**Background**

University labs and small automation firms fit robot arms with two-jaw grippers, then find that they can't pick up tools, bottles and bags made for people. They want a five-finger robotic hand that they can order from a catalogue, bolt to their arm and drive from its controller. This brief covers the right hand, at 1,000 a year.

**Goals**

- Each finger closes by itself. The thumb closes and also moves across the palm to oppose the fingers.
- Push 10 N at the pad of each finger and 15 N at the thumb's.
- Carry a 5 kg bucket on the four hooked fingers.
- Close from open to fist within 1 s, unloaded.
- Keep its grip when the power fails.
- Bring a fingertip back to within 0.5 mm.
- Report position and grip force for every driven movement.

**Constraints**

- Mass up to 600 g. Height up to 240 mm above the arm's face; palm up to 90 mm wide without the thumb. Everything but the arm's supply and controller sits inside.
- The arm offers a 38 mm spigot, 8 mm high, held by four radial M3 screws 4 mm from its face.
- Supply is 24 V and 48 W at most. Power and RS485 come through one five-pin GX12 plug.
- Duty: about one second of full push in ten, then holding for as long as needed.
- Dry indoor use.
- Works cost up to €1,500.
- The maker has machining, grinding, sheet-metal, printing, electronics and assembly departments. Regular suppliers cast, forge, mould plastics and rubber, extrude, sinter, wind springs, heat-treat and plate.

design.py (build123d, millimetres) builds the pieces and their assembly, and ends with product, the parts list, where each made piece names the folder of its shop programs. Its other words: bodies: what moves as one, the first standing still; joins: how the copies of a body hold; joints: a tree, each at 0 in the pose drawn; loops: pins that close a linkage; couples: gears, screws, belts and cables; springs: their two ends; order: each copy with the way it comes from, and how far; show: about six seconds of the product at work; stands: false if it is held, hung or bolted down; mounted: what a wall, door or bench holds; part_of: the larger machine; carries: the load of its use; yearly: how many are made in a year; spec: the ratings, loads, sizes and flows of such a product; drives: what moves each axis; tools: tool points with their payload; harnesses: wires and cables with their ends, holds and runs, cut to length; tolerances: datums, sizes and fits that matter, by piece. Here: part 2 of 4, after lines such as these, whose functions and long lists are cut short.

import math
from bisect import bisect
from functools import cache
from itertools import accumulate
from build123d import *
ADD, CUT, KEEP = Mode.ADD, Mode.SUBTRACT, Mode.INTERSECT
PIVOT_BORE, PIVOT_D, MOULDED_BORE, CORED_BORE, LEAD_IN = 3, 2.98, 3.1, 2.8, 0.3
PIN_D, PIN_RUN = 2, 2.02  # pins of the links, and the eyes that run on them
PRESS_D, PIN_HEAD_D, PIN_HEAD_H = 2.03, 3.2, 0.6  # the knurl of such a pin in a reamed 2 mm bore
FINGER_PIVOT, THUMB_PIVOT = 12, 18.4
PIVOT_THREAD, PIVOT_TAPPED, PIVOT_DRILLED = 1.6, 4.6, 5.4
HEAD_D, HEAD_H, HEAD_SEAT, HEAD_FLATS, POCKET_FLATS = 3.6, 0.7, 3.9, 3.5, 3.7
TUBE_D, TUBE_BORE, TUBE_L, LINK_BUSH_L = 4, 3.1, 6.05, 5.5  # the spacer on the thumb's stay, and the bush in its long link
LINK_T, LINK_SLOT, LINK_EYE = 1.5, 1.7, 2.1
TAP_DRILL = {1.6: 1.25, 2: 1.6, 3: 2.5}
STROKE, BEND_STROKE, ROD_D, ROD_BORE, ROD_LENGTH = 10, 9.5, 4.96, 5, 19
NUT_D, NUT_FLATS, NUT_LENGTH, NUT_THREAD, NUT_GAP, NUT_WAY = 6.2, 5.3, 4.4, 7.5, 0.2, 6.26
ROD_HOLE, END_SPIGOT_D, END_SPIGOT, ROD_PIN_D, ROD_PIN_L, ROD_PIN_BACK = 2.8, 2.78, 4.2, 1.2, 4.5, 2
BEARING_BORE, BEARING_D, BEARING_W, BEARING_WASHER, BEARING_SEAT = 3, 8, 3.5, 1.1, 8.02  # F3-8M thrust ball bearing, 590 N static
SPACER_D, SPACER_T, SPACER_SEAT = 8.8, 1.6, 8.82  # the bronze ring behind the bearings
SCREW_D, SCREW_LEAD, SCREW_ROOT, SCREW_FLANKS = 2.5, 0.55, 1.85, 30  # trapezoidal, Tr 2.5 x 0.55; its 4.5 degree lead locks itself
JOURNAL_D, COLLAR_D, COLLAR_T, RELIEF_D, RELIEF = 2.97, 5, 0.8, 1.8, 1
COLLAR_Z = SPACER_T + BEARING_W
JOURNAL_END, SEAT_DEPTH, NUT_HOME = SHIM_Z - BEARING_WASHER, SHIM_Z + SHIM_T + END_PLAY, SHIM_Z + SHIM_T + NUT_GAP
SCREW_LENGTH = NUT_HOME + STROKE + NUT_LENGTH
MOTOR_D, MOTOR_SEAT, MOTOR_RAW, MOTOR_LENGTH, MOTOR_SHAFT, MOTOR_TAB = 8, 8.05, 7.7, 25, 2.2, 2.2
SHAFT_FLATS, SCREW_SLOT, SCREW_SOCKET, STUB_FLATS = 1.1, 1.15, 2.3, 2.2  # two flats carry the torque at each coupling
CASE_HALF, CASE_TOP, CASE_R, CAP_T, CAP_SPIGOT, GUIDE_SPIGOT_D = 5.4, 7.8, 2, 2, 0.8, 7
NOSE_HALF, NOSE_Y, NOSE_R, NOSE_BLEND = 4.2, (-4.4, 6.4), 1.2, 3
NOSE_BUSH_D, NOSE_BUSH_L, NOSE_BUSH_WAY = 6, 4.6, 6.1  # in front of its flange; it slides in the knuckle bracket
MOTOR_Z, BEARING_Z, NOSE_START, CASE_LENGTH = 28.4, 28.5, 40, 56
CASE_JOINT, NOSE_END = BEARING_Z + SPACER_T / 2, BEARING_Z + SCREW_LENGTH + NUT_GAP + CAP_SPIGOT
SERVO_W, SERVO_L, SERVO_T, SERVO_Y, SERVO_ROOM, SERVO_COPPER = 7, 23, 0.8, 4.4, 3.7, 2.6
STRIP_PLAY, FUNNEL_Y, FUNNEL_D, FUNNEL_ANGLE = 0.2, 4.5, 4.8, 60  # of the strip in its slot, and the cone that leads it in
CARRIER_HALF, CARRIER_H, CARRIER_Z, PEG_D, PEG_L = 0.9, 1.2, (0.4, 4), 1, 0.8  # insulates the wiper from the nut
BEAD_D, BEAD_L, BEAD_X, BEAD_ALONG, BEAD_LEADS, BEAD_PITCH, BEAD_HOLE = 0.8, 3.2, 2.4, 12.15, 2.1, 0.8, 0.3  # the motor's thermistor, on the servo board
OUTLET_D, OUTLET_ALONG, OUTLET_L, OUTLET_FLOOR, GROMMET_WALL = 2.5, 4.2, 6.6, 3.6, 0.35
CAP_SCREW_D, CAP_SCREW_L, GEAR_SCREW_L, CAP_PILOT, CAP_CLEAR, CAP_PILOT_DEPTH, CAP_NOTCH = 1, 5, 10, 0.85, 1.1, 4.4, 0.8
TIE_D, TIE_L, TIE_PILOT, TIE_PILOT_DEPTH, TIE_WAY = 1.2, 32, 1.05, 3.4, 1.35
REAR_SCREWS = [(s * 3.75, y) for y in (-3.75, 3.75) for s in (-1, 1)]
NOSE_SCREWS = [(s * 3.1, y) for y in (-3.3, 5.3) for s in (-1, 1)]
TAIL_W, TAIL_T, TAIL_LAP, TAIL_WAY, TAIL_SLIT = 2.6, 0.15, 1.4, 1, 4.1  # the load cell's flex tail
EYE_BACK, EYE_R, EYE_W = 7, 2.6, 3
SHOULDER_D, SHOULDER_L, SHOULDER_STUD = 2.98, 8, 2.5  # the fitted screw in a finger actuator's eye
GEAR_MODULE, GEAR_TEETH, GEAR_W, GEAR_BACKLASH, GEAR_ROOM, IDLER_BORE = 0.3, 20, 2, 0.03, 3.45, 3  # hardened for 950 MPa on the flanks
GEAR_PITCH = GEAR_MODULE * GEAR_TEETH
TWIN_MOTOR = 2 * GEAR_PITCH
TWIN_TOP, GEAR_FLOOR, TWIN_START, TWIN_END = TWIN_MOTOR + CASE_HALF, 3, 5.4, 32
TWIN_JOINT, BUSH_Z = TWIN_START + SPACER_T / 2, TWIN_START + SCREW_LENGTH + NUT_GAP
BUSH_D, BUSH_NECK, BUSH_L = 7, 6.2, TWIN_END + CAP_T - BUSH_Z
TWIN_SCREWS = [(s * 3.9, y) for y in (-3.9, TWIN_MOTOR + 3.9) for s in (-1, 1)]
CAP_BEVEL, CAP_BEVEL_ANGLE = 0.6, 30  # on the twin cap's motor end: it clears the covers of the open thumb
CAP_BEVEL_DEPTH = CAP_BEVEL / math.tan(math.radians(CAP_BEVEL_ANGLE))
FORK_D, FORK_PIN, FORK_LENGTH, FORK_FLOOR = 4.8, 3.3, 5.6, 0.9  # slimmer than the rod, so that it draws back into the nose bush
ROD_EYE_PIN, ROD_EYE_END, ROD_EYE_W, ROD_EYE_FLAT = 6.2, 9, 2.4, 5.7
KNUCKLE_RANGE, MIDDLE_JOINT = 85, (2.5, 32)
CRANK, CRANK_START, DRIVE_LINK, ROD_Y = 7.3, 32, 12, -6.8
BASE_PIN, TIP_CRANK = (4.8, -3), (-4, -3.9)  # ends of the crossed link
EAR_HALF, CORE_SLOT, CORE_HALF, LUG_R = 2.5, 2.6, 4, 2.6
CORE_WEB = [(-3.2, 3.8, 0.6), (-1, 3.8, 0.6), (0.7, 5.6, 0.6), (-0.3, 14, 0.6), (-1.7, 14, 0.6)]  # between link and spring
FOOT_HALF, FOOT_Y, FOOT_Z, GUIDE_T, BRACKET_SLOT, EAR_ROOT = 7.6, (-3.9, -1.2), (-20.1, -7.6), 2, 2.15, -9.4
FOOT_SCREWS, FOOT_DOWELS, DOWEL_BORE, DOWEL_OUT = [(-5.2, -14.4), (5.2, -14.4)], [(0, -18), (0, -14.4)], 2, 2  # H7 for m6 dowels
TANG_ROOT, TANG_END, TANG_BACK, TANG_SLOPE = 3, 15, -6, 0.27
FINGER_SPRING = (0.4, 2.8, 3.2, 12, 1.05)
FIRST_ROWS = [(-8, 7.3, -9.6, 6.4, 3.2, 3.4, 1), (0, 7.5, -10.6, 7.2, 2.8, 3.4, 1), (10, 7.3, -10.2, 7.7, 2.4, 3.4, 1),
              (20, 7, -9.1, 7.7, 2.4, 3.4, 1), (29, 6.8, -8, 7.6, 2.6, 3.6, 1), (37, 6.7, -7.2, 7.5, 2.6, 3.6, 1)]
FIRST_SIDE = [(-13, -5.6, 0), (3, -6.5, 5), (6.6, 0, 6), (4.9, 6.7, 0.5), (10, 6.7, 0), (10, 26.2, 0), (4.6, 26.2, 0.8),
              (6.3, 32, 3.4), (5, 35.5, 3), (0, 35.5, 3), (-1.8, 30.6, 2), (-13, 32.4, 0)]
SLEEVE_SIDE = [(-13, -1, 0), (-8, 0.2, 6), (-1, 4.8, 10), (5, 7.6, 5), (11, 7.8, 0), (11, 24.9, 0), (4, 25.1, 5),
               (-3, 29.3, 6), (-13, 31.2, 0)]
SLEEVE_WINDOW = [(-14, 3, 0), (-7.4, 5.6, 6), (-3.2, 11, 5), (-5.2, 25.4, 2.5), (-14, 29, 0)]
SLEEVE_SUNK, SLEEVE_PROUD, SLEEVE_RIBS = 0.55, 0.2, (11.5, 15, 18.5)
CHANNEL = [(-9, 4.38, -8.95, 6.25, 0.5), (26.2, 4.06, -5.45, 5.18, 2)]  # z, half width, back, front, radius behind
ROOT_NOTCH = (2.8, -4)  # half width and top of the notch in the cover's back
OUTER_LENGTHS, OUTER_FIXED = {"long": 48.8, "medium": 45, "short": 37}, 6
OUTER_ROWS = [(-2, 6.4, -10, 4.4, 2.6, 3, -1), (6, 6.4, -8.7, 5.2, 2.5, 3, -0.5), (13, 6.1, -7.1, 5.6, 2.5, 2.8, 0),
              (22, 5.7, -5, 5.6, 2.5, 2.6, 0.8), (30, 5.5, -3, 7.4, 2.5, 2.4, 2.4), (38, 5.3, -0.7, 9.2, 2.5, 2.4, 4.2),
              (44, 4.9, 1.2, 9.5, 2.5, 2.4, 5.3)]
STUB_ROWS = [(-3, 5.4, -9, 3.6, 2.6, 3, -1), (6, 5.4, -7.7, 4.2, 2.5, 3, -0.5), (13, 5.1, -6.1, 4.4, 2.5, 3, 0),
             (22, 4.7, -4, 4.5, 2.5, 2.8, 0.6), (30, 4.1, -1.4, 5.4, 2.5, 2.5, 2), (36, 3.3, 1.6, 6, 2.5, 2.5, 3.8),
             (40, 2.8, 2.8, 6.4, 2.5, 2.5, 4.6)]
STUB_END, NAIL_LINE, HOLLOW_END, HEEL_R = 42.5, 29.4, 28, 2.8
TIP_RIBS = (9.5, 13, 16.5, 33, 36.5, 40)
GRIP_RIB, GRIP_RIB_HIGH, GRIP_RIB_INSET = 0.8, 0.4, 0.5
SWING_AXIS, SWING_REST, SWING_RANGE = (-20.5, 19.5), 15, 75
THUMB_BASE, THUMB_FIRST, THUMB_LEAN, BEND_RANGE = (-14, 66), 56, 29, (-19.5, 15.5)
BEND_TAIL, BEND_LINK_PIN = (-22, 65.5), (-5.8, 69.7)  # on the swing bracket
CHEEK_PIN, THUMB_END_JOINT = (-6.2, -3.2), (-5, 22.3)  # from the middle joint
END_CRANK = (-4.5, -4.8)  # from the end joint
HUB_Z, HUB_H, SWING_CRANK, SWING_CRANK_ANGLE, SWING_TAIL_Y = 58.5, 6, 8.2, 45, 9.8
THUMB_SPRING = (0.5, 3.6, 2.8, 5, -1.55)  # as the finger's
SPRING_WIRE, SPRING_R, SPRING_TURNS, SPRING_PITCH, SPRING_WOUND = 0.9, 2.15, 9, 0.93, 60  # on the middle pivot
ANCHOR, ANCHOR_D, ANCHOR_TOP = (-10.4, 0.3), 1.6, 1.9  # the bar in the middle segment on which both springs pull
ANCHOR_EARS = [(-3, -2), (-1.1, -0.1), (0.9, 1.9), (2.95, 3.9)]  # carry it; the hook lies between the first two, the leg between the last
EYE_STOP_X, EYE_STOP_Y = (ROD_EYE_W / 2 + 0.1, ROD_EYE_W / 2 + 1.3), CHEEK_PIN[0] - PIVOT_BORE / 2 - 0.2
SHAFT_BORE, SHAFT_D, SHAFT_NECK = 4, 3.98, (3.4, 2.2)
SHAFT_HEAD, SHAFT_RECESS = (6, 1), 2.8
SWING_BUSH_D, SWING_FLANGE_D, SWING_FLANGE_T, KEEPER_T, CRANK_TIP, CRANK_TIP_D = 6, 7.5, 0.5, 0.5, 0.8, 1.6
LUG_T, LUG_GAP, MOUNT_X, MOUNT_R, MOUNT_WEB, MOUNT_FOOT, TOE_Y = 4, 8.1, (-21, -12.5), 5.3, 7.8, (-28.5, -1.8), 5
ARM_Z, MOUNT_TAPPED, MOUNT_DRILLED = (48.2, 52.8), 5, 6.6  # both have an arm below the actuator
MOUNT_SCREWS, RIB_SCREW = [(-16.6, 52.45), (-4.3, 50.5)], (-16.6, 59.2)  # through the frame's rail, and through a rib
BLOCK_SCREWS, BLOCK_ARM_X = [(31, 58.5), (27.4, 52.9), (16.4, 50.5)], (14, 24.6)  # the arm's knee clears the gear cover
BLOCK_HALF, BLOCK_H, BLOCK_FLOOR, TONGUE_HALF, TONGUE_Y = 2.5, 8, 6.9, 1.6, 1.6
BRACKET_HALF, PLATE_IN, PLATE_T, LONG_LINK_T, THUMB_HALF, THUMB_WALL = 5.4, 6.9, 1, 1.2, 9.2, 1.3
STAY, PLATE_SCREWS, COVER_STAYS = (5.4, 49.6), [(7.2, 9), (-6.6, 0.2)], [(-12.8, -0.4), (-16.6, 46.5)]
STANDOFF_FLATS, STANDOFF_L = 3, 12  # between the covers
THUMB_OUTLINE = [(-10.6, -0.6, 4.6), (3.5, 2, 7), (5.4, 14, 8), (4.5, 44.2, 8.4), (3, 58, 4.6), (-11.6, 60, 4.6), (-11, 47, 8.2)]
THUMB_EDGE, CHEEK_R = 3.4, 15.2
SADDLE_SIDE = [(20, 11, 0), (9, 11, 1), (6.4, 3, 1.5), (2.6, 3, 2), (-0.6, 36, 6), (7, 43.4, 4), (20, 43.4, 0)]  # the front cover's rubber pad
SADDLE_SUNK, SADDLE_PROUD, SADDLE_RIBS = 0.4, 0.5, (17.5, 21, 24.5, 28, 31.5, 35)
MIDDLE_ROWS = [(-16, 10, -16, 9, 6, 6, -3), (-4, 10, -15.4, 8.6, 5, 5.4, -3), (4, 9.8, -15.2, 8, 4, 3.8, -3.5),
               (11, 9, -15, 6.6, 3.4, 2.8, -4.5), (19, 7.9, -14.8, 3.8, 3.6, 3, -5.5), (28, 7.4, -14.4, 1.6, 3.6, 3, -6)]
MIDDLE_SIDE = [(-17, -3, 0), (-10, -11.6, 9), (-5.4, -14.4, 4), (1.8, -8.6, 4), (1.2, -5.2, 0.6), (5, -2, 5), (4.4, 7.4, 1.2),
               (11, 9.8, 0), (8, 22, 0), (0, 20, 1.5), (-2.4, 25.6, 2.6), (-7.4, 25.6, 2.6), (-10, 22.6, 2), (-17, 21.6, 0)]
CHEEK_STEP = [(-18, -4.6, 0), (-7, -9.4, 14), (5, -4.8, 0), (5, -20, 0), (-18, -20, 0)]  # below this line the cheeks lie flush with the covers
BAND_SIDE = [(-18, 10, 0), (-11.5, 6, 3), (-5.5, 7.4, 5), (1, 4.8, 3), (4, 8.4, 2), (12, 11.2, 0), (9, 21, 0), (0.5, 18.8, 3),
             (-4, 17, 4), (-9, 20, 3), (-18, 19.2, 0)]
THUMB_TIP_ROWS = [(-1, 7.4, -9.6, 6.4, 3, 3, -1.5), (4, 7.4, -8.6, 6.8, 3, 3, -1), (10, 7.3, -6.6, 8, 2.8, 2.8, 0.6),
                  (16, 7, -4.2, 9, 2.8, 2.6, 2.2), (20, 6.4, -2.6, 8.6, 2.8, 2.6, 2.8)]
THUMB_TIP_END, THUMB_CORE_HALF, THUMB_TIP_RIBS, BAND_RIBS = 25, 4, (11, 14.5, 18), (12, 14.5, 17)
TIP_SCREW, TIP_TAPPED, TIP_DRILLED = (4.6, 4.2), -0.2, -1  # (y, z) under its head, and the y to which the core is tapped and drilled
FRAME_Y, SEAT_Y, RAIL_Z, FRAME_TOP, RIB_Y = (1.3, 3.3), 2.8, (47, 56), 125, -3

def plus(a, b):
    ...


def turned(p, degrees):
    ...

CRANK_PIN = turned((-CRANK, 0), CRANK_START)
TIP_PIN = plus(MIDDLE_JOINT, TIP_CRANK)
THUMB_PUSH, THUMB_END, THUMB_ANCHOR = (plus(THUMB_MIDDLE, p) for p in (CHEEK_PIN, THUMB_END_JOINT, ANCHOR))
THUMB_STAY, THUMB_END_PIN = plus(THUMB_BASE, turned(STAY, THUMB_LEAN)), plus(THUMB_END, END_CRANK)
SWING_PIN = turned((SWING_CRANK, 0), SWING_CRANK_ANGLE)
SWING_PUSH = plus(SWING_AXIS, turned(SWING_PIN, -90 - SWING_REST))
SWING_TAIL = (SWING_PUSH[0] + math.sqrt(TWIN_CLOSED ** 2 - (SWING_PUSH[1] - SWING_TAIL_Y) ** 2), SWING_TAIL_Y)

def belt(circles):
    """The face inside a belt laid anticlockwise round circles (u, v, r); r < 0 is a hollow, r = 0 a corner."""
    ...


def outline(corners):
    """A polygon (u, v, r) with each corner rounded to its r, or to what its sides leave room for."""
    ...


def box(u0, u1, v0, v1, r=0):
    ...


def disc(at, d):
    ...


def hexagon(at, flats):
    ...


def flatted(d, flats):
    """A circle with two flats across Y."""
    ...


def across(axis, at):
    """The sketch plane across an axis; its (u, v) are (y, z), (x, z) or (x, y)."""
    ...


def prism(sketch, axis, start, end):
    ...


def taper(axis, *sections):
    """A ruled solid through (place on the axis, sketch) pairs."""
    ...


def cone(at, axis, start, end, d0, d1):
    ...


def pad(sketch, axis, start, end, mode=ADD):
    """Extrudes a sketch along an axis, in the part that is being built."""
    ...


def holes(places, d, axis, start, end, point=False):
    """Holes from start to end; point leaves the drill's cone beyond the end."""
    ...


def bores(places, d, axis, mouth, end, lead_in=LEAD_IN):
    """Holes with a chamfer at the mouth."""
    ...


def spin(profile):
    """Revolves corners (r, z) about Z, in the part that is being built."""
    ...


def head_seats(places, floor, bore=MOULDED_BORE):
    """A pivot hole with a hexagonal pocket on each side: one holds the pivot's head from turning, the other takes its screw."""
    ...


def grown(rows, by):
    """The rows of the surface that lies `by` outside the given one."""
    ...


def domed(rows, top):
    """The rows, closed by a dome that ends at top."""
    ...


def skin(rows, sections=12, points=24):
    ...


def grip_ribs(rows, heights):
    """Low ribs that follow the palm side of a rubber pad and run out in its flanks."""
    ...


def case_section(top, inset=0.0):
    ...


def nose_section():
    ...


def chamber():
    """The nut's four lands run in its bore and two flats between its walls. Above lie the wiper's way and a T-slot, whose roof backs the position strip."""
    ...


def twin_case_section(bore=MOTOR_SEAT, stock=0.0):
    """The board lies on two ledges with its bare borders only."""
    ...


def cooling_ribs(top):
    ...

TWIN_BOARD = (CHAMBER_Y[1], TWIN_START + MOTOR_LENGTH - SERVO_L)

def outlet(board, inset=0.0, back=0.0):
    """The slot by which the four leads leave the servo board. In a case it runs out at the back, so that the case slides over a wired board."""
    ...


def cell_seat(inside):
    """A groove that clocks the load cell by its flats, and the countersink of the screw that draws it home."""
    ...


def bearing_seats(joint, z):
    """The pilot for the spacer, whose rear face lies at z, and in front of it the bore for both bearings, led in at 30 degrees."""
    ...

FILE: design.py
def make_nose_case():
    with BuildPart() as part:
        pad(case_section(CASE_TOP, -NOSE_BLEND), "Z", CASE_JOINT, NOSE_START - NOSE_BLEND)
        pad(nose_section(), "Z", CASE_JOINT, NOSE_END)
        fillet(part.faces().filter_by(Axis.Z).sort_by(Axis.Z)[1].inner_wires()[0].edges(), NOSE_BLEND)
        pad(case_section(CASE_TOP), "Z", CASE_JOINT, NOSE_END, KEEP)
        pad(chamber(), "Z", CASE_JOINT, NOSE_END, CUT)
        add(cone((0, FUNNEL_Y), "Z", CASE_JOINT, CASE_JOINT + FUNNEL_D / 2 / math.tan(math.radians(FUNNEL_ANGLE / 2)), FUNNEL_D, 0), mode=CUT)
        bearing_seats(CASE_JOINT, BEARING_Z)
        bores([(0, 0)], GUIDE_SPIGOT_D, "Z", NOSE_END, NOSE_END - CAP_SPIGOT - 0.1)
        holes(REAR_SCREWS, TIE_PILOT, "Z", CASE_JOINT, CASE_JOINT + TIE_PILOT_DEPTH, point=True)
        holes(NOSE_SCREWS, CAP_PILOT, "Z", NOSE_END, NOSE_END - CAP_PILOT_DEPTH, point=True)
    return part.part


def make_guide_cap():
    with BuildPart() as part:
        pad(nose_section(), "Z", NOSE_END, CASE_LENGTH)
        for x, y in NOSE_SCREWS:
            u, v = x + math.copysign(1, x), y + math.copysign(1, y)
            pad(box(u - 2, u + 2, v - 2, v + 2, 1.1), "Z", CASE_LENGTH - CAP_NOTCH, CASE_LENGTH, CUT)
        bores([(0, 0)], NOSE_BUSH_D, "Z", NOSE_END, CASE_LENGTH)
        holes(NOSE_SCREWS, CAP_CLEAR, "Z", NOSE_END, CASE_LENGTH)
    return part.part


def make_rear_cap():
    with BuildPart() as part:
        pad(case_section(CASE_TOP), "Z", 0, CAP_T)
        pad(disc((0, 0), MOTOR_D), "Z", CAP_T, CAP_T + CAP_SPIGOT)
        cell_seat(CAP_T + CAP_SPIGOT)
        pad(belt([(s * TAIL_W / 2, SERVO_Y + SERVO_T, TAIL_WAY / 2) for s in (-1, 1)]), "Z", 0, CAP_T, CUT)
        holes(REAR_SCREWS, TIE_D + 0.1, "Z", 0, CAP_T)
    return part.part


def make_twin_case():
    with BuildPart() as part:
        pad(twin_case_section(), "Z", TWIN_JOINT, TWIN_END)
        cooling_ribs(TWIN_TOP)
        pad(outlet(TWIN_BOARD, back=OUTLET_L), "X", OUTLET_FLOOR, CASE_HALF, CUT)
        bearing_seats(TWIN_JOINT, TWIN_START)
        bores([(0, TWIN_MOTOR)], MOTOR_SEAT, "Z", TWIN_JOINT, TWIN_END)
        bores([(0, 0)], BUSH_D, "Z", TWIN_END, BUSH_Z)
        holes(TWIN_SCREWS, CAP_PILOT, "Z", TWIN_JOINT, TWIN_JOINT + CAP_PILOT_DEPTH, point=True)
        holes(TWIN_SCREWS, CAP_PILOT, "Z", TWIN_END, TWIN_END - CAP_PILOT_DEPTH, point=True)
    return part.part


def make_gear_cover():
    """The bearing spacer and the motor's nose locate it on the case, and with it the idler between their gears."""
    tail = TWIN_BOARD[0] + SERVO_T
    with BuildPart() as part:
        pad(case_section(TWIN_TOP), "Z", 0, TWIN_JOINT)
        pad(belt([(0, 0, GEAR_ROOM), (0, TWIN_MOTOR, GEAR_ROOM)]), "Z", GEAR_FLOOR, TWIN_JOINT, CUT)
        bores([(0, 0)], SPACER_SEAT, "Z", TWIN_JOINT, TWIN_START)
        bores([(0, TWIN_MOTOR)], MOTOR_SEAT, "Z", TWIN_JOINT, TWIN_START)
        bores([(0, GEAR_PITCH)], PIN_D, "Z", GEAR_FLOOR, 0)
        cell_seat(GEAR_FLOOR)
        pad(box(TAIL_SLIT, 9, tail - TAIL_WAY / 2, tail + TAIL_WAY / 2), "Z", 0, TWIN_JOINT, CUT)  # the cell's tail passes outside the gears' room
        holes(TWIN_SCREWS, CAP_CLEAR, "Z", 0, TWIN_JOINT)
    return part.part


def make_twin_cap():
    with BuildPart() as part:
        pad(case_section(TWIN_TOP), "Z", 0, CAP_T)
        pad(outline([(TWIN_TOP - CAP_BEVEL, CAP_T, 0), (TWIN_TOP, CAP_T - CAP_BEVEL_DEPTH, 0), (TWIN_TOP, CAP_T, 0)]), "X", -CASE_HALF, CASE_HALF, CUT)
        holes([(0, 0)], BUSH_NECK + 0.1, "Z", 0, CAP_T)
        holes(TWIN_SCREWS, CAP_CLEAR, "Z", 0, CAP_T)
    return part.part


BUSH_PROFILE = [(BUSH_D / 2 - 0.29, 0), (BUSH_D / 2 + 0.015, 0.6), (BUSH_D / 2 + 0.015, BUSH_L - CAP_T),
                (BUSH_NECK / 2, BUSH_L - CAP_T), (BUSH_NECK / 2, BUSH_L)]
NOSE_BUSH_PROFILE = [(GUIDE_SPIGOT_D / 2 - 0.01, -CAP_SPIGOT), (GUIDE_SPIGOT_D / 2 - 0.01, 0), (NOSE_BUSH_D / 2 + 0.015, 0),
                     (NOSE_BUSH_D / 2 + 0.015, NOSE_BUSH_L - 0.4), (NOSE_BUSH_D / 2 - 0.15, NOSE_BUSH_L)]
IDLER_BUSH_PROFILE = [(IDLER_BORE / 2 + 0.015, 0), (IDLER_BORE / 2 + 0.015, GEAR_W - LEAD_IN), (IDLER_BORE / 2 - 0.1, GEAR_W)]
SCREW_PROFILE = [(JOURNAL_D / 2, COLLAR_Z), (COLLAR_D / 2, COLLAR_Z), (COLLAR_D / 2, COLLAR_Z + COLLAR_T), (JOURNAL_D / 2, COLLAR_Z + COLLAR_T),
                 (JOURNAL_D / 2, JOURNAL_END), (RELIEF_D / 2, JOURNAL_END), (RELIEF_D / 2, JOURNAL_END + RELIEF),
                 (SCREW_D / 2, JOURNAL_END + RELIEF), (SCREW_D / 2, SCREW_LENGTH - LEAD_IN), (SCREW_D / 2 - LEAD_IN, SCREW_LENGTH)]
SPIGOT_PROFILE = [(END_SPIGOT_D / 2 - LEAD_IN, -END_SPIGOT), (END_SPIGOT_D / 2, LEAD_IN - END_SPIGOT), (END_SPIGOT_D / 2, 0)]
FORK_PROFILE = [(FORK_D / 2, FORK_LENGTH - 0.4), (FORK_D / 2 - 0.4, FORK_LENGTH)]
ROD_EYE_PROFILE = [(ROD_D / 2, ROD_EYE_END - 1.3), (ROD_D / 2 - 1.3, ROD_EYE_END)]


def make_guide_bush():
    with BuildPart() as part:
        spin([(ROD_BORE / 2, 0), *BUSH_PROFILE, (ROD_BORE / 2, BUSH_L)])
    return part.part


def make_nose_bush():
    """Guides a finger's rod and hands its side load to the knuckle bracket. The flange is the cap's pilot in the nose case."""
    with BuildPart() as part:
        spin([(ROD_BORE / 2, -CAP_SPIGOT), *NOSE_BUSH_PROFILE, (ROD_BORE / 2, NOSE_BUSH_L)])
    return part.part


def make_bearing_spacer():
    """The screw's journal runs in it. It hands the thrust to the case, and is the pilot across the case's joint."""
    with BuildPart() as part:
        pad(disc((0, 0), SPACER_D), "Z", 0, SPACER_T)
        holes([(0, 0)], BEARING_BORE, "Z", 0, SPACER_T)
    return part.part


def journal_end(z):
    return [(JOURNAL_D / 2 - LEAD_IN, z), (JOURNAL_D / 2, z + LEAD_IN)]


def make_lead_screw():
    """Its collar lies between two thrust bearings. The motor's flats slide in the slot, and so carry torque only."""
    with BuildPart() as part:
        spin([(0, 0), *journal_end(0), *SCREW_PROFILE, (0, SCREW_LENGTH)])
        pad(box(-3, 3, -SCREW_SLOT / 2, SCREW_SLOT / 2), "Z", 0, SCREW_SOCKET, CUT)
    return part.part


def make_geared_screw():
    """The lead screw of the thumb's actuators, with two flats for its gear."""
    with BuildPart() as part:
        spin([(0, -MOTOR_SHAFT), *journal_end(-MOTOR_SHAFT), *SCREW_PROFILE, (0, SCREW_LENGTH)])
        for s in (-1, 1):
            pad(box(-3, 3, -MOTOR_SHAFT, GEAR_W - MOTOR_SHAFT), "Y", s * STUB_FLATS / 2, s * 3, CUT)
    return part.part


def make_push_rod():
    with BuildPart() as part:
        spin([(0, 0), (NUT_D / 2, 0), (NUT_D / 2, NUT_LENGTH), (ROD_D / 2, NUT_LENGTH), (ROD_D / 2, ROD_LENGTH - LEAD_IN),
              (ROD_D / 2 - LEAD_IN, ROD_LENGTH), (0, ROD_LENGTH)])
        pad(box(-NUT_FLATS / 2, NUT_FLATS / 2, -NUT_FLATS / 2, NUT_FLATS / 2), "Z", 0, ROD_LENGTH, KEEP)  # the flats keep it from turning
        holes([(0, 0)], ROD_HOLE, "Z", ROD_LENGTH, NUT_THREAD)
        holes([(0, 0)], SCREW_D, "Z", 0, NUT_THREAD)
        holes([(0, sum(CARRIER_Z) / 2)], PEG_D, "Y", NUT_FLATS / 2, NUT_FLATS / 2 - PEG_L, point=True)
        for axis in "XY":  # the cross pin clocks the fork or eye: along the servo board, or square to it
            holes([(0, ROD_LENGTH - ROD_PIN_BACK)], ROD_PIN_D, axis, -3, 3)
    return part.part


def rod_end(profile):
    """The shoulder takes the push, and a cross pin through the spigot the pull."""
    spin([(0, -END_SPIGOT), *SPIGOT_PROFILE, (profile[0][0], 0), *profile, (0, profile[-1][1])])
    holes([(0, -ROD_PIN_BACK)], ROD_PIN_D, "X", -3, 3)


def make_rod_fork():
    with BuildPart() as part:
        rod_end(FORK_PROFILE)
        pad(box(-LINK_SLOT / 2, LINK_SLOT / 2, -3, 3), "Z", FORK_FLOOR, FORK_LENGTH, CUT)
        bores([(0, FORK_PIN)], PIN_D, "X", -FORK_D / 2, FORK_D / 2)
    return part.part


def make_rod_eye():
    with BuildPart() as part:
        rod_end(ROD_EYE_PROFILE)
        for s in (-1, 1):
            pad(box(-4, 4, ROD_EYE_PIN - ROD_EYE_FLAT, 20), "X", s * ROD_EYE_W / 2, s * 4, CUT)
        bores([(0, ROD_EYE_PIN)], PIVOT_BORE, "X", -ROD_EYE_W / 2, ROD_EYE_W / 2)
    return part.part


def gear_outline():
    pitch = GEAR_PITCH / 2
    base, root, tip = pitch * math.cos(math.radians(20)), pitch - 1.25 * GEAR_MODULE, pitch + GEAR_MODULE

    def involute(r):
        return math.degrees(math.tan(math.acos(base / r)) - math.acos(base / r))

    half = 90 / GEAR_TEETH - math.degrees(GEAR_BACKLASH / GEAR_PITCH) + involute(pitch)
    edges = []
    for k in range(GEAR_TEETH):
        at = 360 * k / GEAR_TEETH
        up, down = ([turned((r, 0), at + s * (half - involute(max(r, base)))) for r in (root, base, pitch, tip)] for s in (-1, 1))
        edges += [Edge.make_line(*up[:2]), Edge.make_three_point_arc(*up[1:]), Edge.make_line(up[3], down[3]),
                  Edge.make_three_point_arc(*down[:0:-1]), Edge.make_line(down[1], down[0]),
                  Edge.make_line(down[0], turned(up[0], 360 / GEAR_TEETH))]
    return Face(Wire(edges))


GEAR_BORES = {"Gear": (PIN_D + 0.02, SHAFT_FLATS + 0.02), "Screw gear": (JOURNAL_D + 0.02, STUB_FLATS + 0.02)}


def gear(bore):
    with BuildPart() as part:
        pad(gear_outline(), "Z", 0, GEAR_W)
        pad(bore, "Z", 0, GEAR_W, CUT)
    return part.part


def make_gear():
    return gear(flatted(*GEAR_BORES["Gear"]))


def make_screw_gear():
    return gear(flatted(*GEAR_BORES["Screw gear"]))


def make_idler_gear():
    return gear(disc((0, 0), IDLER_BORE))


def make_idler_bush():
    with BuildPart() as part:
        spin([(PIN_RUN / 2, 0), *IDLER_BUSH_PROFILE, (PIN_RUN / 2, GEAR_W)])
    return part.part


BEAD_PADS = [(BEAD_LEADS, BEAD_ALONG + s * BEAD_PITCH / 2) for s in (-1, 1)]


def make_servo_board(plated_holes=BEAD_PADS):
    with BuildPart() as part:
        pad(box(-SERVO_W / 2, SERVO_W / 2, 0, SERVO_L), "Z", 0, SERVO_T)
        holes(plated_holes, BEAD_HOLE, "Z", 0, SERVO_T)
    return part.part


# ---- Fingers
def make_knuckle_bracket():
    (back, front), (low, high) = FOOT_Y, FOOT_Z
    with BuildPart() as part:
        pad(belt([(back, EAR_ROOT - 2, 0), (front, EAR_ROOT - 2, 0), (front + 1.6, EAR_ROOT - 1.6, -1.6), (1.8, EAR_ROOT + 2, 2), (*BASE_PIN, 2.2),
                  (0, 0, 3.1), (back, high, 0)]), "X", -EAR_HALF, EAR_HALF)
        pad(box(back, front, low, high), "X", -FOOT_HALF, FOOT_HALF)
        pad(outline([(ROD_Y + NOSE_Y[0], low, 0.5), (front, low, 0), (front, low + GUIDE_T + 2, 0), (back, low + GUIDE_T + 2, 0),
                     (back, low + GUIDE_T, 1.6), (ROD_Y + NOSE_Y[0], low + GUIDE_T, 0.5)]), "X", -NOSE_HALF, NOSE_HALF)  # carries the nose bush
        pad(box(BRACKET_SLOT, 9, low, 5), "X", -LINK_SLOT / 2, LINK_SLOT / 2, CUT)
        bores([(0, 0)], PIVOT_BORE, "X", -EAR_HALF, EAR_HALF)
        bores([BASE_PIN], PIN_D, "X", -EAR_HALF, EAR_HALF)
        bores([(0, ROD_Y)], NOSE_BUSH_WAY, "Z", low, low + GUIDE_T + 2)
        bores(FOOT_DOWELS, PIN_RUN, "Y", front, ROD_Y)
        holes(FOOT_SCREWS, 2.2, "Y", back, front)
    return part.part


def make_finger_core():
    with BuildPart() as part:
        pad(belt([(*CRANK_PIN, 2.1), (0, 0, 3.3), (*MIDDLE_JOINT, LUG_R), (-1.4, 17, 3)]), "X", -CORE_HALF, CORE_HALF)
        pad(Face(box(-12, 12, -12, 40).outer_wire(), [outline(CORE_WEB).outer_wire()]), "X", -CORE_SLOT, CORE_SLOT, CUT)
        bores([(0, 0), MIDDLE_JOINT], PIVOT_BORE, "X", -CORE_HALF, CORE_HALF)
        bores([CRANK_PIN], PIN_D, "X", -CORE_HALF, CORE_HALF)
    return part.part


def tang_back(z):
    return TANG_BACK + TANG_SLOPE * (z - TANG_ROOT)


def fork_sides(spring):
    """The flanks of a fork that takes a link and, beside it, the eye of a spring."""
    wire, *_, offset = spring
    side = math.copysign(1, offset)
    return sorted((-side * LINK_SLOT / 2, offset + side * (wire / 2 + 0.1)))


def make_tip_core():
    with BuildPart() as part:
        pad(belt([(*TIP_CRANK, 2.1), (0, 0, LUG_R), (LUG_R - 1.1, TANG_END - 1, 1), (tang_back(TANG_END - 1) + 1.05, TANG_END - 1, 1),
                  (TANG_BACK + 1.05, TANG_ROOT, 1)]), "X", -EAR_HALF, EAR_HALF)
        pad(box(-9, 9, -9, TANG_ROOT), "X", *fork_sides(FINGER_SPRING), CUT)
        bores([(0, 0)], PIVOT_BORE, "X", -EAR_HALF, EAR_HALF)
        bores([TIP_CRANK], PIN_D, "X", -EAR_HALF, EAR_HALF)
    return part.part


def link(length, thickness, bores, eyes, waist):
    """A flat link along its own Y, with a narrower shank between the eyes."""
    with BuildPart() as part:
        pad(box(-waist / 2, waist / 2, 0, length), "Z", 0, thickness)
        for y, r in zip((0, length), eyes):
            pad(disc((0, y), 2 * r), "Z", 0, thickness)
        fillet([e for e in part.edges().filter_by(Axis.Z) if abs(abs(e.center().X) - waist / 2) < 1e-4], 2)
        for y, d in zip((0, length), bores):
            holes([(0, y)], d, "Z", 0, thickness)
    return part.part


def make_coupling_link():
    return link(math.dist(BASE_PIN, TIP_PIN), LINK_T, (PIN_RUN, PIN_RUN), (LINK_EYE, LINK_EYE), 2.8)


def make_drive_link():
    with BuildPart() as part:
        pad(belt([(0, 0, LINK_EYE), (0, DRIVE_LINK, LINK_EYE)]), "Z", 0, LINK_T)
        holes([(0, 0), (0, DRIVE_LINK)], PIN_RUN, "Z", 0, LINK_T)
    return part.part


def pivot(length, collar, tapped):
    """A pin along Z about its middle, with a hexagon to hold it by while its screws are driven."""
    r, end = PIVOT_D / 2, length / 2
    with BuildPart() as part:
        spin([(0, -end), (r - LEAD_IN * (-1 in tapped), -end), (r, LEAD_IN - end), (r, end - LEAD_IN), (r - LEAD_IN, end), (0, end)])
        pad(hexagon((0, 0), HEAD_FLATS), "Z", *collar)
        for s in tapped:
            holes([(0, 0)], TAP_DRILL[PIVOT_THREAD], "Z", s * end, s * (end - PIVOT_DRILLED), point=True)
            holes([(0, 0)], PIVOT_THREAD, "Z", s * end, s * (end - PIVOT_TAPPED))
    return part.part


PIVOTS = {"Finger pivot": (FINGER_PIVOT, (-FINGER_PIVOT / 2 - HEAD_H, -FINGER_PIVOT / 2), [1]),
          "Thumb pivot": (THUMB_PIVOT, (-THUMB_PIVOT / 2 - HEAD_H, -THUMB_PIVOT / 2), [1]),
          "Thumb stay": (2 * (PLATE_IN + PLATE_T) - 0.1, (LINK_T / 2 + 0.05, PLATE_IN), [-1, 1])}


def make_finger_pivot():
    return pivot(*PIVOTS["Finger pivot"])


def make_thumb_pivot():
    return pivot(*PIVOTS["Thumb pivot"])


def make_thumb_stay():
    return pivot(*PIVOTS["Thumb stay"])


def ring(bore, outside, start, end):
    with BuildPart() as part:
        pad(disc((0, 0), outside), "Z", start, end)
        holes([(0, 0)], bore, "Z", start, end)
    return part.part


def make_long_spacer():
    return ring(TUBE_BORE, TUBE_D, 0, TUBE_L)


def duct(rows):
    """A drafted channel along Z through rows (z, half width, back, front, radius behind, and in front)."""
    def cut(z, x, back, front, r, r_front=0.3):
        return z, outline([(-x, back, r), (x, back, r), (x, front, r_front), (-x, front, r_front)])

    return taper("Z", *[cut(*row) for row in rows])


def finger_rooms():
    """What the cores from the root and from the middle joint leave open in a finger cover."""
    (z0, x0, *_), (z1, x1, back, _, r) = CHANNEL
    mouth = duct([(z0, x0 - 0.04, 0, 12, 0.3), (6.5, x0 - 0.19, 0, 12, 0.3)])
    notch = duct([(z0, ROOT_NOTCH[0] + 0.1, -13, 0, 0.3), (ROOT_NOTCH[1], ROOT_NOTCH[0], -13, 0, 0.3)])
    return duct(CHANNEL).fuse(mouth, notch), duct([(z1, x1, back, 12, r), (40, x1 + 0.14, back - 0.2, 12, r)])


def sleeve_zone():
    return prism(outline(SLEEVE_SIDE), "X", -10, 10).cut(prism(outline(SLEEVE_WINDOW), "X", -11, 11))


def make_finger_cover():
    with BuildPart() as part:
        add(skin(FIRST_ROWS))
        pad(outline(FIRST_SIDE), "X", -10, 10, KEEP)
        add(sleeve_zone().cut(skin(grown(FIRST_ROWS, -SLEEVE_SUNK))), mode=CUT)
        for room in finger_rooms():
            add(room, mode=CUT)
        head_seats([(0, 0), MIDDLE_JOINT], FINGER_PIVOT / 2)
    return part.part


def make_finger_sleeve():
    rows = grown(FIRST_ROWS, SLEEVE_PROUD)
    with BuildPart() as part:
        add(skin(rows))
        grip_ribs(rows, SLEEVE_RIBS)
        add(sleeve_zone(), mode=KEEP)
        add(skin(grown(FIRST_ROWS, -SLEEVE_SUNK)), mode=CUT)
    return part.part


def shortened(z, size):
    """Where a height of the long outer segment lies on one of another size."""
    return z if z <= OUTER_FIXED else OUTER_FIXED + (z - OUTER_FIXED) * (OUTER_LENGTHS[size] - OUTER_FIXED) / (OUTER_LENGTHS["long"] - OUTER_FIXED)


def outer_rows(size, rows=OUTER_ROWS, top=OUTER_LENGTHS["long"]):
    return [(shortened(z, size), *rest) for z, *rest in domed(rows, top)]


def stub(size, by=0.0):
    return skin(outer_rows(size, grown(STUB_ROWS, by), STUB_END + by), 26)


def tip_zone(size):
    """Where the rubber lies: all round the tip, and down the palm side. Its steps have draft to both sides."""
    nail = shortened(NAIL_LINE, size)
    side = outline([(14, 5.4, 0), (3, 5.4, 1.5), (0.6, 9.5, 3), (2.4, nail - 2.4, 4), (-12, nail + 3, 0), (-12, 60, 0), (14, 60, 0)])
    return Solid.extrude(Plane.YZ * side, (10, 0, -0.15)).fuse(Solid.extrude(Plane.YZ * side, (-10, 0, -0.15)))

def tang_room(size):
    end = shortened(HOLLOW_END, size)
    return duct([(z, EAR_HALF + 0.08 + 0.009 * (TANG_END - z), tang_back(z) - 0.08, LUG_R + 0.16 - 0.009 * z, 0.3) for z in (-4, end)])


def outer_heel():
    """What is cut from the root of an outer segment, to clear the first segment's lugs. It rounds the edge of the back."""
    return prism(belt([(-14, -6, 0), (12, -6, 0), (12, 4.6, 0), (0, 0, 4.1), (-5.6, 1.6, -1.4), (-6.7, 3.3, -HEEL_R), (-14, 16, 0)]), "X", -10, 10)


def outer_segment(size):
    with BuildPart() as part:
        add(skin(outer_rows(size), 36))
        add(tip_zone(size).cut(stub(size)), mode=CUT)
        add(outer_heel(), mode=CUT)
        add(tang_room(size), mode=CUT)
    return part.part


def fingertip(size):
    with BuildPart() as part:
        add(skin(outer_rows(size), 36))
        grip_ribs(outer_rows(size), [shortened(z, size) for z in TIP_RIBS])
        add(tip_zone(size), mode=KEEP)
        add(stub(size), mode=CUT)
    return part.part


def make_long_segment():
    return outer_segment("long")


def make_medium_segment():
    return outer_segment("medium")


def make_short_segment():
    return outer_segment("short")


def make_long_tip():
    return fingertip("long")


def make_medium_tip():
    return fingertip("medium")


def make_short_tip():
    return fingertip("short")


# ---- Thumb
def make_thumb_mount():
    low, high = HUB_Z - LUG_GAP / 2, HUB_Z + LUG_GAP / 2
    (left, right), (heel, toe) = MOUNT_X, MOUNT_FOOT
    with BuildPart() as part:
        pad(belt([(heel, SEAT_Y, 0), (toe, SEAT_Y, 0), (toe, TOE_Y, 0), (right + 2.1, TOE_Y + 2.1, -2.1), (right - 3, 8, 3), (*SWING_AXIS, MOUNT_R),
                  (left - 3, TOE_Y + 3, -3), (heel, TOE_Y, 0)]), "Z", low - LUG_T, high + LUG_T)
        pad(outline([(right - 3, SEAT_Y, 0), (toe, SEAT_Y, 0), (toe, MOUNT_WEB, 0), (right + 0.1, MOUNT_WEB, 2.1), (right - 0.9, MOUNT_WEB + 3, 0)]),
            "Z", low - LUG_T, ARM_Z[1])
        pad(box(right + 2, toe, SEAT_Y, MOUNT_WEB), "Z", *ARM_Z)
        pad(box(-30, 0, MOUNT_WEB, 30), "Z", low, high, CUT)
        holes([SWING_AXIS], SWING_BUSH_D, "Z", low - LUG_T, high + LUG_T)
        bores([SWING_PUSH], 3.3, "Z", high + LUG_T, low - LUG_T)  # the crank pin slides in and out through here
        holes(MOUNT_SCREWS, TAP_DRILL[2], "Y", SEAT_Y, SEAT_Y + MOUNT_DRILLED, point=True)
        holes([*MOUNT_SCREWS, RIB_SCREW], 2, "Y", SEAT_Y, SEAT_Y + MOUNT_TAPPED)
    return part.part


SWING_BUSH_PROFILE = [(SWING_FLANGE_D / 2, -SWING_FLANGE_T), (SWING_FLANGE_D / 2, 0), (SWING_BUSH_D / 2 + 0.015, 0),
                      (SWING_BUSH_D / 2 + 0.015, LUG_T - 0.6), (SWING_BUSH_D / 2 - LEAD_IN, LUG_T)]
SHAFT_HALF = LUG_GAP / 2 + LUG_T
SHAFT_PROFILE = [(SHAFT_D / 2 - 0.4, -SHAFT_HALF), (SHAFT_D / 2, 0.4 - SHAFT_HALF), (SHAFT_D / 2, SHAFT_HALF + 0.1),
                 (SHAFT_HEAD[0] / 2, SHAFT_HALF + 0.1), (SHAFT_HEAD[0] / 2, SHAFT_HALF + SHAFT_HEAD[1])]
CRANK_PROFILE = [(PIVOT_D / 2, HUB_H / 2 - LEAD_IN), (PIVOT_D / 2 - LEAD_IN, HUB_H / 2), (CRANK_TIP_D / 2, HUB_H / 2), (CRANK_TIP_D / 2, HUB_H / 2 + CRANK_TIP)]


def make_swing_bush():
    with BuildPart() as part:
        spin([(SHAFT_BORE / 2, -SWING_FLANGE_T), *SWING_BUSH_PROFILE, (SHAFT_BORE / 2 + LEAD_IN, LUG_T), (SHAFT_BORE / 2, LUG_T - LEAD_IN)])
    return part.part


def make_swing_shaft():
    """Slides in by hand; a set screw in the bracket's hub bears on its neck."""
    (d, wide), top = SHAFT_NECK, SHAFT_PROFILE[-1][1]
    with BuildPart() as part:
        spin([(0, -SHAFT_HALF), *SHAFT_PROFILE[:2], (SHAFT_D / 2, -wide / 2), (d / 2, -wide / 2), (d / 2, wide / 2), (SHAFT_D / 2, wide / 2),
              *SHAFT_PROFILE[2:], (SHAFT_RECESS / 2, top), (0, top - SHAFT_RECESS / 2)])
    return part.part


def make_crank_pin():
    upper = [*CRANK_PROFILE, (0, CRANK_PROFILE[-1][1])]
    with BuildPart() as part:
        spin([(r, -z) for r, z in upper[::-1]] + upper)
    return part.part


def make_pin_keeper():
    """The hub's thrust washer. Its fork slides round a tip of the crank pin and keeps that in."""
    with BuildPart() as part:
        pad(belt([(0, 0, SWING_FLANGE_D / 2), (*SWING_PIN, 2.6)]), "Z", 0, KEEPER_T)
        holes([(0, 0)], SHAFT_BORE + 0.1, "Z", 0, KEEPER_T)
        pad(belt([(*plus(SWING_PIN, (x, 0)), CRANK_TIP_D / 2 + 0.1) for x in (0, 5)]), "Z", 0, KEEPER_T, CUT)
    return part.part


def make_tail_block():
    """A fork for the load cell's eye, on a foot that reaches round the cell and along the frame's rail."""
    x, (end, knee), low, high = SWING_TAIL[0], BLOCK_ARM_X, HUB_Z - BLOCK_H / 2, HUB_Z + BLOCK_H / 2
    left, right = x - BLOCK_HALF, x + BLOCK_HALF
    with BuildPart() as part:
        pad(outline([(end, ARM_Z[0], 1), (knee, ARM_Z[0], 3), (right, low - 0.5, 0.5), (right, high, 0), (left, high, 0), (left, low + 2, 3.2),
                     (knee, ARM_Z[1], 3.2), (end, ARM_Z[1], 1)]), "Y", SEAT_Y, BLOCK_FLOOR)
        pad(belt([(left, SEAT_Y, 0), (right, SEAT_Y, 0), (*SWING_TAIL, BLOCK_HALF)]), "Z", low, high)
        pad(box(x - TONGUE_HALF, x + TONGUE_HALF, TONGUE_Y, SEAT_Y), "Z", low, high)  # takes the actuator's thrust off the screws
        pad(box(left, right, BLOCK_FLOOR, 20), "Z", HUB_Z - EYE_W / 2 - 0.1, HUB_Z + EYE_W / 2 + 0.1, CUT)
        bores([SWING_TAIL], PIN_D, "Z", high, ARM_Z[0])
        holes(BLOCK_SCREWS, 2, "Y", TONGUE_Y, BLOCK_FLOOR)
    return part.part


TAIL_SLOT_Y, CRANK_SLOT = -18.4, 2.9  # floors of the swing bracket's two forks


def make_swing_bracket():
    low, high = HUB_Z - HUB_H / 2, HUB_Z + HUB_H / 2
    with BuildPart() as part:
        pad(belt([(-6, low + 3, 3), (12, low, 0), (12, high, 0), (-4.4, high + 2.1, -2.1), (-4.4, high + 3.6, -2.1), (*BEND_LINK_PIN, 2.2),
                  (*BEND_TAIL, 2.3)]), "X", -12, 12)
        pad(belt([(-BRACKET_HALF, -30, 0), (BRACKET_HALF, -30, 0), (BRACKET_HALF + 2.2, 0.6, -2.2), (*SWING_PIN, 2.8),
                  (-0.4, 6, -2.8), (3.1 - BRACKET_HALF, 0, 3.1)]),
            "Z", 50, 80, KEEP)
        pad(disc(THUMB_BASE, 5), "X", 0.1 - PLATE_IN, PLATE_IN - 0.1)
        pad(box(-30, TAIL_SLOT_Y, 50, 80), "X", -EYE_W / 2 - 0.1, EYE_W / 2 + 0.1, CUT)
        pad(Rot(0, 0, SWING_CRANK_ANGLE) * box(CRANK_SLOT, 15, -12, 12), "Z", HUB_Z - ROD_EYE_W / 2 - 0.1, HUB_Z + ROD_EYE_W / 2 + 0.1, CUT)
        bores([(0, 0)], SHAFT_BORE, "Z", high, low)
        bores([SWING_PIN], PIVOT_BORE, "Z", high, low)
        bores([THUMB_BASE], PIVOT_BORE, "X", 0.1 - PLATE_IN, PLATE_IN)
        bores([BEND_TAIL, BEND_LINK_PIN], PIN_D, "X", -BRACKET_HALF, BRACKET_HALF)
        holes([(0, HUB_Z)], 2, "X", -BRACKET_HALF, 0)
    return part.part


def make_thumb_plate():
    with BuildPart() as part:
        pad(belt([(0, 0.2, 2.8), (6.6, 9.4, 2.6), (6, 43, 2.6), (*STAY, 2.6), (0, THUMB_FIRST, 3.1), (-5.6, 52.6, -2.2), (-11.6, 52, 2),
                  (-10.2, 40, 3.4), (-7, 4, 3), (*PLATE_SCREWS[1], 2.2)]), "Z", 0, PLATE_T)
        holes([(0, 0), (0, THUMB_FIRST), STAY], PIVOT_BORE, "Z", 0, PLATE_T)
        holes(PLATE_SCREWS, PIVOT_THREAD, "Z", 0, PLATE_T)
        pad(belt([(2.4, 10.4, 3), (0, 22, 4.5)]), "Z", 0, PLATE_T, CUT)  # room for the actuator's lead
    return part.part


def make_long_link():
    return link(math.dist(BEND_LINK_PIN, THUMB_PUSH), LONG_LINK_T, (PIN_RUN, TUBE_D), (2.2, 3.1), 3.2)


LINK_BUSH_PROFILE = [(TUBE_D / 2 - 0.1, 0), (TUBE_D / 2 + 0.015, 0.2), (TUBE_D / 2 + 0.015, LONG_LINK_T),
                     (TUBE_D / 2 + 0.3, LONG_LINK_T), (TUBE_D / 2 + 0.3, LINK_BUSH_L)]


def make_link_bush():
    """Pressed into the long link up to its shoulder. It is the link's bearing, and keeps the rod's eye in its plane."""
    with BuildPart() as part:
        spin([(PIVOT_BORE / 2, 0), *LINK_BUSH_PROFILE, (PIVOT_BORE / 2, LINK_BUSH_L)])
    return part.part


def make_curved_link():
    length = math.dist(THUMB_STAY, THUMB_END_PIN)
    with BuildPart() as part:
        pad(belt([(0, 0, 2.5), (-2.8, 8.2, 6.2), (0, length, LINK_EYE), (-2.8, 8.2, -3.4)]), "Z", 0, LINK_T)
        holes([(0, 0)], PIVOT_BORE, "Z", 0, LINK_T)
        holes([(0, length)], PIN_RUN, "Z", 0, LINK_T)
    return part.part


def spring_leg(pin, d, side):
    """Where a leg leaves the coils, as an angle, and how long it is to lie over a pin."""
    reach, apart = math.hypot(*pin), SPRING_R + (d + SPRING_WIRE) / 2
    return math.degrees(math.atan2(pin[1], pin[0]) + side * math.acos(apart / reach)), math.sqrt(reach ** 2 - apart ** 2) + 1.5


SPRING_LEGS = [spring_leg(ANCHOR, ANCHOR_D, 1), spring_leg(turned(plus(STAY, (0, -THUMB_FIRST)), THUMB_LEAN), TUBE_D, -1)]
SPRING_WRAP = 360 * SPRING_TURNS + (SPRING_LEGS[1][0] - SPRING_LEGS[0][0]) % 360
SPRING_HALF = SPRING_WRAP / 360 * SPRING_PITCH / 2


def make_thumb_spring():
    """With 32 to 69 N mm it opens the thumb against its rod, out of all play."""
    end = SPRING_HALF + SPRING_PITCH / 2
    with BuildPart() as part:
        pad(disc((0, 0), 2 * SPRING_R + SPRING_PITCH), "X", -end, end)
        holes([(0, 0)], 2 * SPRING_R - SPRING_PITCH, "X", -end, end)
        for side, (angle, length) in zip((1, -1), SPRING_LEGS):
            with BuildSketch(Plane((side * SPRING_HALF, *turned((SPRING_R, 0), angle)), z_dir=(0, *turned((0, -side), angle)))):
                Circle(SPRING_WIRE / 2)
            extrude(amount=length)
    return part.part


def thumb_body(side, wall=0.0, past=0.0):
    """Half of the thumb's first segment, or the room `wall` inside it: drafted flanks and a round edge."""
    height, sketch = THUMB_HALF - wall, belt([(y, z, r - wall) for y, z, r in THUMB_OUTLINE])
    with BuildPart() as half:
        extrude(across("X", -side * past) * (sketch if side > 0 else -sketch), amount=height + past, taper=1)
        fillet(half.faces().sort_by(Axis.X)[-1 if side > 0 else 0].edges(), THUMB_EDGE - wall)
    return half.part


def thumb_mouths():
    """Sketches of the openings for the middle segment, the swing bracket and the curved link."""
    joint = belt([(0, THUMB_FIRST, CHEEK_R + 0.4), (0, 80, CHEEK_R + 6)]).cut(outline([(4, 38, 0), (24, 38, 0), (24, 58, 0), (6, 53.4, 0.8), (2.2, 50.6, 1.5)]))
    return joint.faces()[0], outline([(-7.5, -12, 0), (20, -12, 0), (20, 10, 0), (-4, 8, 0)]), box(4, 20, 46, 60)


def stay_seat(at, d):
    """The seat of a stay's screw head, open toward the cover's edge."""
    return belt([(*at, d / 2), (at[0] - d, at[1], d / 2)])


def stay_pocket(at, play):
    """Holds a standoff from turning."""
    return Pos(*at) * Rot(0, 0, 90) * hexagon((0, 0), STANDOFF_FLATS + play)


def saddle_zone():
    return prism(outline(SADDLE_SIDE), "X", -12, 12)


def thumb_cover(side):
    joint, root, slit = thumb_mouths()
    inside, seat = THUMB_HALF - THUMB_WALL, STANDOFF_L / 2
    with BuildPart() as room:
        add(thumb_body(side, THUMB_WALL, 1))
        add([cone(at, "X", side * (seat - 1.5), side * THUMB_HALF, 5.4, 5.6) for at in COVER_STAYS], mode=CUT)
    with BuildPart() as part:
        add(thumb_body(side))
        add(room.part, mode=CUT)
        if side < 0:
            add(saddle_zone().cut(thumb_body(side, SADDLE_SUNK)), mode=CUT)
        else:
            holes(PLATE_SCREWS, 1.8, "X", 0, 12)
        pad(joint, "X", -12, 12, CUT)
        pad(root, "X", -inside, inside, CUT)
        pad(slit, "X", -1.1, 1.1, CUT)
        add([taper("X", (0, stay_pocket(at, 0.25)), (side * seat, stay_pocket(at, 0.1))) for at in COVER_STAYS], mode=CUT)
        add([taper("X", (side * (seat + 1.2), stay_seat(at, HEAD_SEAT)), (side * 10, stay_seat(at, HEAD_SEAT + 0.2))) for at in COVER_STAYS], mode=CUT)
        holes(COVER_STAYS + [STAY], 1.8, "X", -12, 12)
        holes([(0, 0)], MOULDED_BORE, "X", -12, 12)
    return part.part


def make_thumb_back_cover():
    return thumb_cover(1)


def make_thumb_front_cover():
    return thumb_cover(-1)


def make_thumb_pad():
    (y0, z0, r0), (y1, z1, r1) = THUMB_OUTLINE[2:4]
    with BuildPart() as part:
        add(thumb_body(-1, -SADDLE_PROUD))
        for z in SADDLE_RIBS:
            crest = y0 + r0 + (y1 + r1 - y0 - r0) * (z - z0) / (z1 - z0) + SADDLE_PROUD + GRIP_RIB_HIGH
            pad(outline([(0, crest - 8, 0), (0, crest, 0), (-THUMB_HALF, crest, THUMB_EDGE), (-THUMB_HALF, crest - 8, 0)]), "Z", z - GRIP_RIB / 2, z + GRIP_RIB / 2)
        add(saddle_zone(), mode=KEEP)
        add(thumb_body(-1, SADDLE_SUNK), mode=CUT)
    return part.part


def middle_rooms():
    """What the cores from the two joints leave open in the thumb's middle segment. A blade of the upper one reaches down to the springs' anchor."""
    cheek, lug = PLATE_IN + PLATE_T + 0.1, THUMB_CORE_HALF + 0.1
    lower = duct([(-18, cheek + 0.2, -13.4, 6.2, 4), (3.6, cheek, -13.1, 6, 4), (9, 6.4, -13, 5.5, 3.6, 3.2), (17, lug, -12.9, 2, 0.4)])
    mouth = duct([(-18, cheek + 0.16, -20, 0, 0.3), (-3, cheek + 0.02, -20, 0, 0.3)])
    upper = duct([(17, lug, -13.1, 2, 0.4), (30, lug + 0.12, -13.25, 2.15, 0.4)])
    blade, slot = (taper("Z", (ANCHOR[1], box(0.16 - lug, lug - 0.16, back + 0.16, -9)), (17, box(-lug, lug, back, -8.6))) for back in (-12.9, -15))
    return lower.fuse(mouth).cut(slot), upper.fuse(blade)


def spring_anchor():
    """A bar on four ears of the back wall. A web below them stands beside the rod's eye, and stops it."""
    (y, z), r = ANCHOR, ANCHOR_D / 2
    pad(disc(ANCHOR, ANCHOR_D), "X", ANCHOR_EARS[0][1], ANCHOR_EARS[-1][0])
    ear = outline([(-13.4, z - 2.4, 0), (y + r + 0.2, z - r - 0.2, 0.5), (y + r + 0.2, ANCHOR_TOP, 0.5), (-13.4, ANCHOR_TOP, 0)])
    for sides in ANCHOR_EARS:
        pad(ear, "X", *sides)
    pad(outline([(-13.4, -3, 0), (EYE_STOP_Y, -3, 0.3), (EYE_STOP_Y, z - r / 2, 0.3), (y, z, 0), (-13.4, z, 0)]), "X", *EYE_STOP_X)


def band_zone():
    return prism(outline(BAND_SIDE), "X", -12, 12)


def make_thumb_middle(bore=PIVOT_BORE):
    """Its three pivot holes are cored small and reamed."""
    with BuildPart() as part:
        add(skin(MIDDLE_ROWS, 12, 36))
        pad(outline(MIDDLE_SIDE), "X", -12, 12, KEEP)
        pad(box(-20, 0, -20, 0).cut(disc((0, 0), 2 * CHEEK_R)).faces()[0], "X", -12, 12, CUT)  # turns clear of the covers' mouth
        for s in (-1, 1):
            pad(outline(CHEEK_STEP), "X", s * THUMB_HALF, s * 12, CUT)
        add(band_zone().cut(skin(grown(MIDDLE_ROWS, -0.4), 12, 36)), mode=CUT)
        for room in middle_rooms():
            add(room, mode=CUT)
        spring_anchor()
        head_seats([(0, 0), CHEEK_PIN], THUMB_PIVOT / 2, bore)
        head_seats([THUMB_END_JOINT], FINGER_PIVOT / 2, bore)
    return part.part


def make_thumb_band():
    with BuildPart() as part:
        add(skin(grown(MIDDLE_ROWS, 0.4), 12, 36))
        grip_ribs(grown(MIDDLE_ROWS, 0.4), BAND_RIBS)
        add(band_zone(), mode=KEEP)
        add(skin(grown(MIDDLE_ROWS, -0.4), 12, 36), mode=CUT)
    return part.part


def thumb_core_side():
    return belt([(*END_CRANK, 2.1), (0, 0, 2.8), (1.1, 16, 1.7)])


def make_thumb_core():
    with BuildPart() as part:
        pad(thumb_core_side(), "X", -THUMB_CORE_HALF, THUMB_CORE_HALF)
        pad(box(-12, 9, -9, TANG_ROOT - 1), "X", *fork_sides(THUMB_SPRING), CUT)
        bores([(0, 0)], PIVOT_BORE, "X", -THUMB_CORE_HALF, THUMB_CORE_HALF)
        bores([END_CRANK], PIN_D, "X", -THUMB_CORE_HALF, THUMB_CORE_HALF)
        holes([(0, TIP_SCREW[1])], TAP_DRILL[PIVOT_THREAD], "Y", TIP_SCREW[0], TIP_DRILLED, point=True)
        holes([(0, TIP_SCREW[1])], PIVOT_THREAD, "Y", TIP_SCREW[0], TIP_TAPPED)
    return part.part


def thumb_tip_room():
    """The room of the core, of its screw and of the middle segment's lugs in the rubber tip."""
    y, z = TIP_SCREW
    heel = prism(belt([(-14, -8, 0), (12, -8, 0), (12, 2.6, 0), (5.3, 1.6, -1), (0, 0, 4.1), (-5.6, 3.6, -2), (-14, 1.8, 0)]), "X", -10, 10)
    screw = [prism(belt([(-r, -2, 0), (r, -2, 0), (0, z, r)]), "Y", start, 11) for r, start in ((0.9, 0), (HEAD_SEAT / 2, y))]
    return heel.fuse(prism(thumb_core_side(), "X", -THUMB_CORE_HALF, THUMB_CORE_HALF), *screw)


def make_thumb_tip():
    with BuildPart() as part:
        add(skin(domed(THUMB_TIP_ROWS, THUMB_TIP_END), 26))
        grip_ribs(THUMB_TIP_ROWS, THUMB_TIP_RIBS)
        add(thumb_tip_room(), mode=CUT)
    return part.part


# ---- Bought parts
def make_cap_screw(d, length):
    """ISO 4762."""
    head, key = {2: (3.8, 1.5), 3: (5.5, 2.5)}[d]
    with BuildPart() as part:
        spin([(0, -length), (d / 2 - 0.25, -length), (d / 2, 0.25 - length), (d / 2, 0), (head / 2, 0), (head / 2, 0.9 * d), (head / 2 - 0.1 * d, d), (0, d)])
        with BuildSketch(Plane.XY.offset(d)):
            RegularPolygon(key / 2, 6, major_radius=False)
        extrude(amount=-0.55 * d, mode=CUT)
    return part.part


def make_cross_screw(d, length, head, high, point=0.2):
    """A pan or wafer head screw with a cross recess."""
    with BuildPart() as part:
        spin([(0, -length), (max(d / 2 - point, 0.2), -length), (d / 2, point - length), (d / 2, 0), (head / 2, 0), (head / 2, 0.55 * high),
              (head / 2 - 0.4 * high, high), (0, high)])
        with BuildSketch(Plane.XY.offset(high)):
            Rectangle(0.5 * head, 0.12 * head)
            Rectangle(0.12 * head, 0.5 * head)
        extrude(amount=-0.6 * high, mode=CUT)
    return part.part


def make_dowel(d, length):
    """A pin with chamfered ends, as ISO 2338."""
    with BuildPart() as part:
        spin([(0, 0), (0.4 * d, 0), (d / 2, 0.1 * d), (d / 2, length - 0.1 * d), (0.4 * d, length), (0, length)])
    return part.part


def make_link_pin(length, headed=False):
    """A hardened 2 mm pin whose knurled end bites in one cheek."""
    r, knurl = PIN_D / 2, 1.3
    with BuildPart() as part:
        spin([(0, 0), (r - 0.2, 0), (PRESS_D / 2, 0.2), (PRESS_D / 2, knurl), (r, knurl + 0.1), (r, length - LEAD_IN),
              (r - LEAD_IN * (not headed), length), (0, length)])
        if headed:
            pad(disc((0, 0), PIN_HEAD_D), "Z", length, length + PIN_HEAD_H)
    return part.part


def make_shoulder_screw():
    r, end = SHOULDER_D / 2, -SHOULDER_L - SHOULDER_STUD
    with BuildPart() as part:
        spin([(0, end), (0.75, end), (1, end + 0.25), (1, -SHOULDER_L), (r, -SHOULDER_L), (r, 0), (2.5, 0), (2.5, 1.8), (2.3, 2), (0, 2)])
        pad(hexagon((0, 0), 2), "Z", 0.7, 2, CUT)
    return part.part
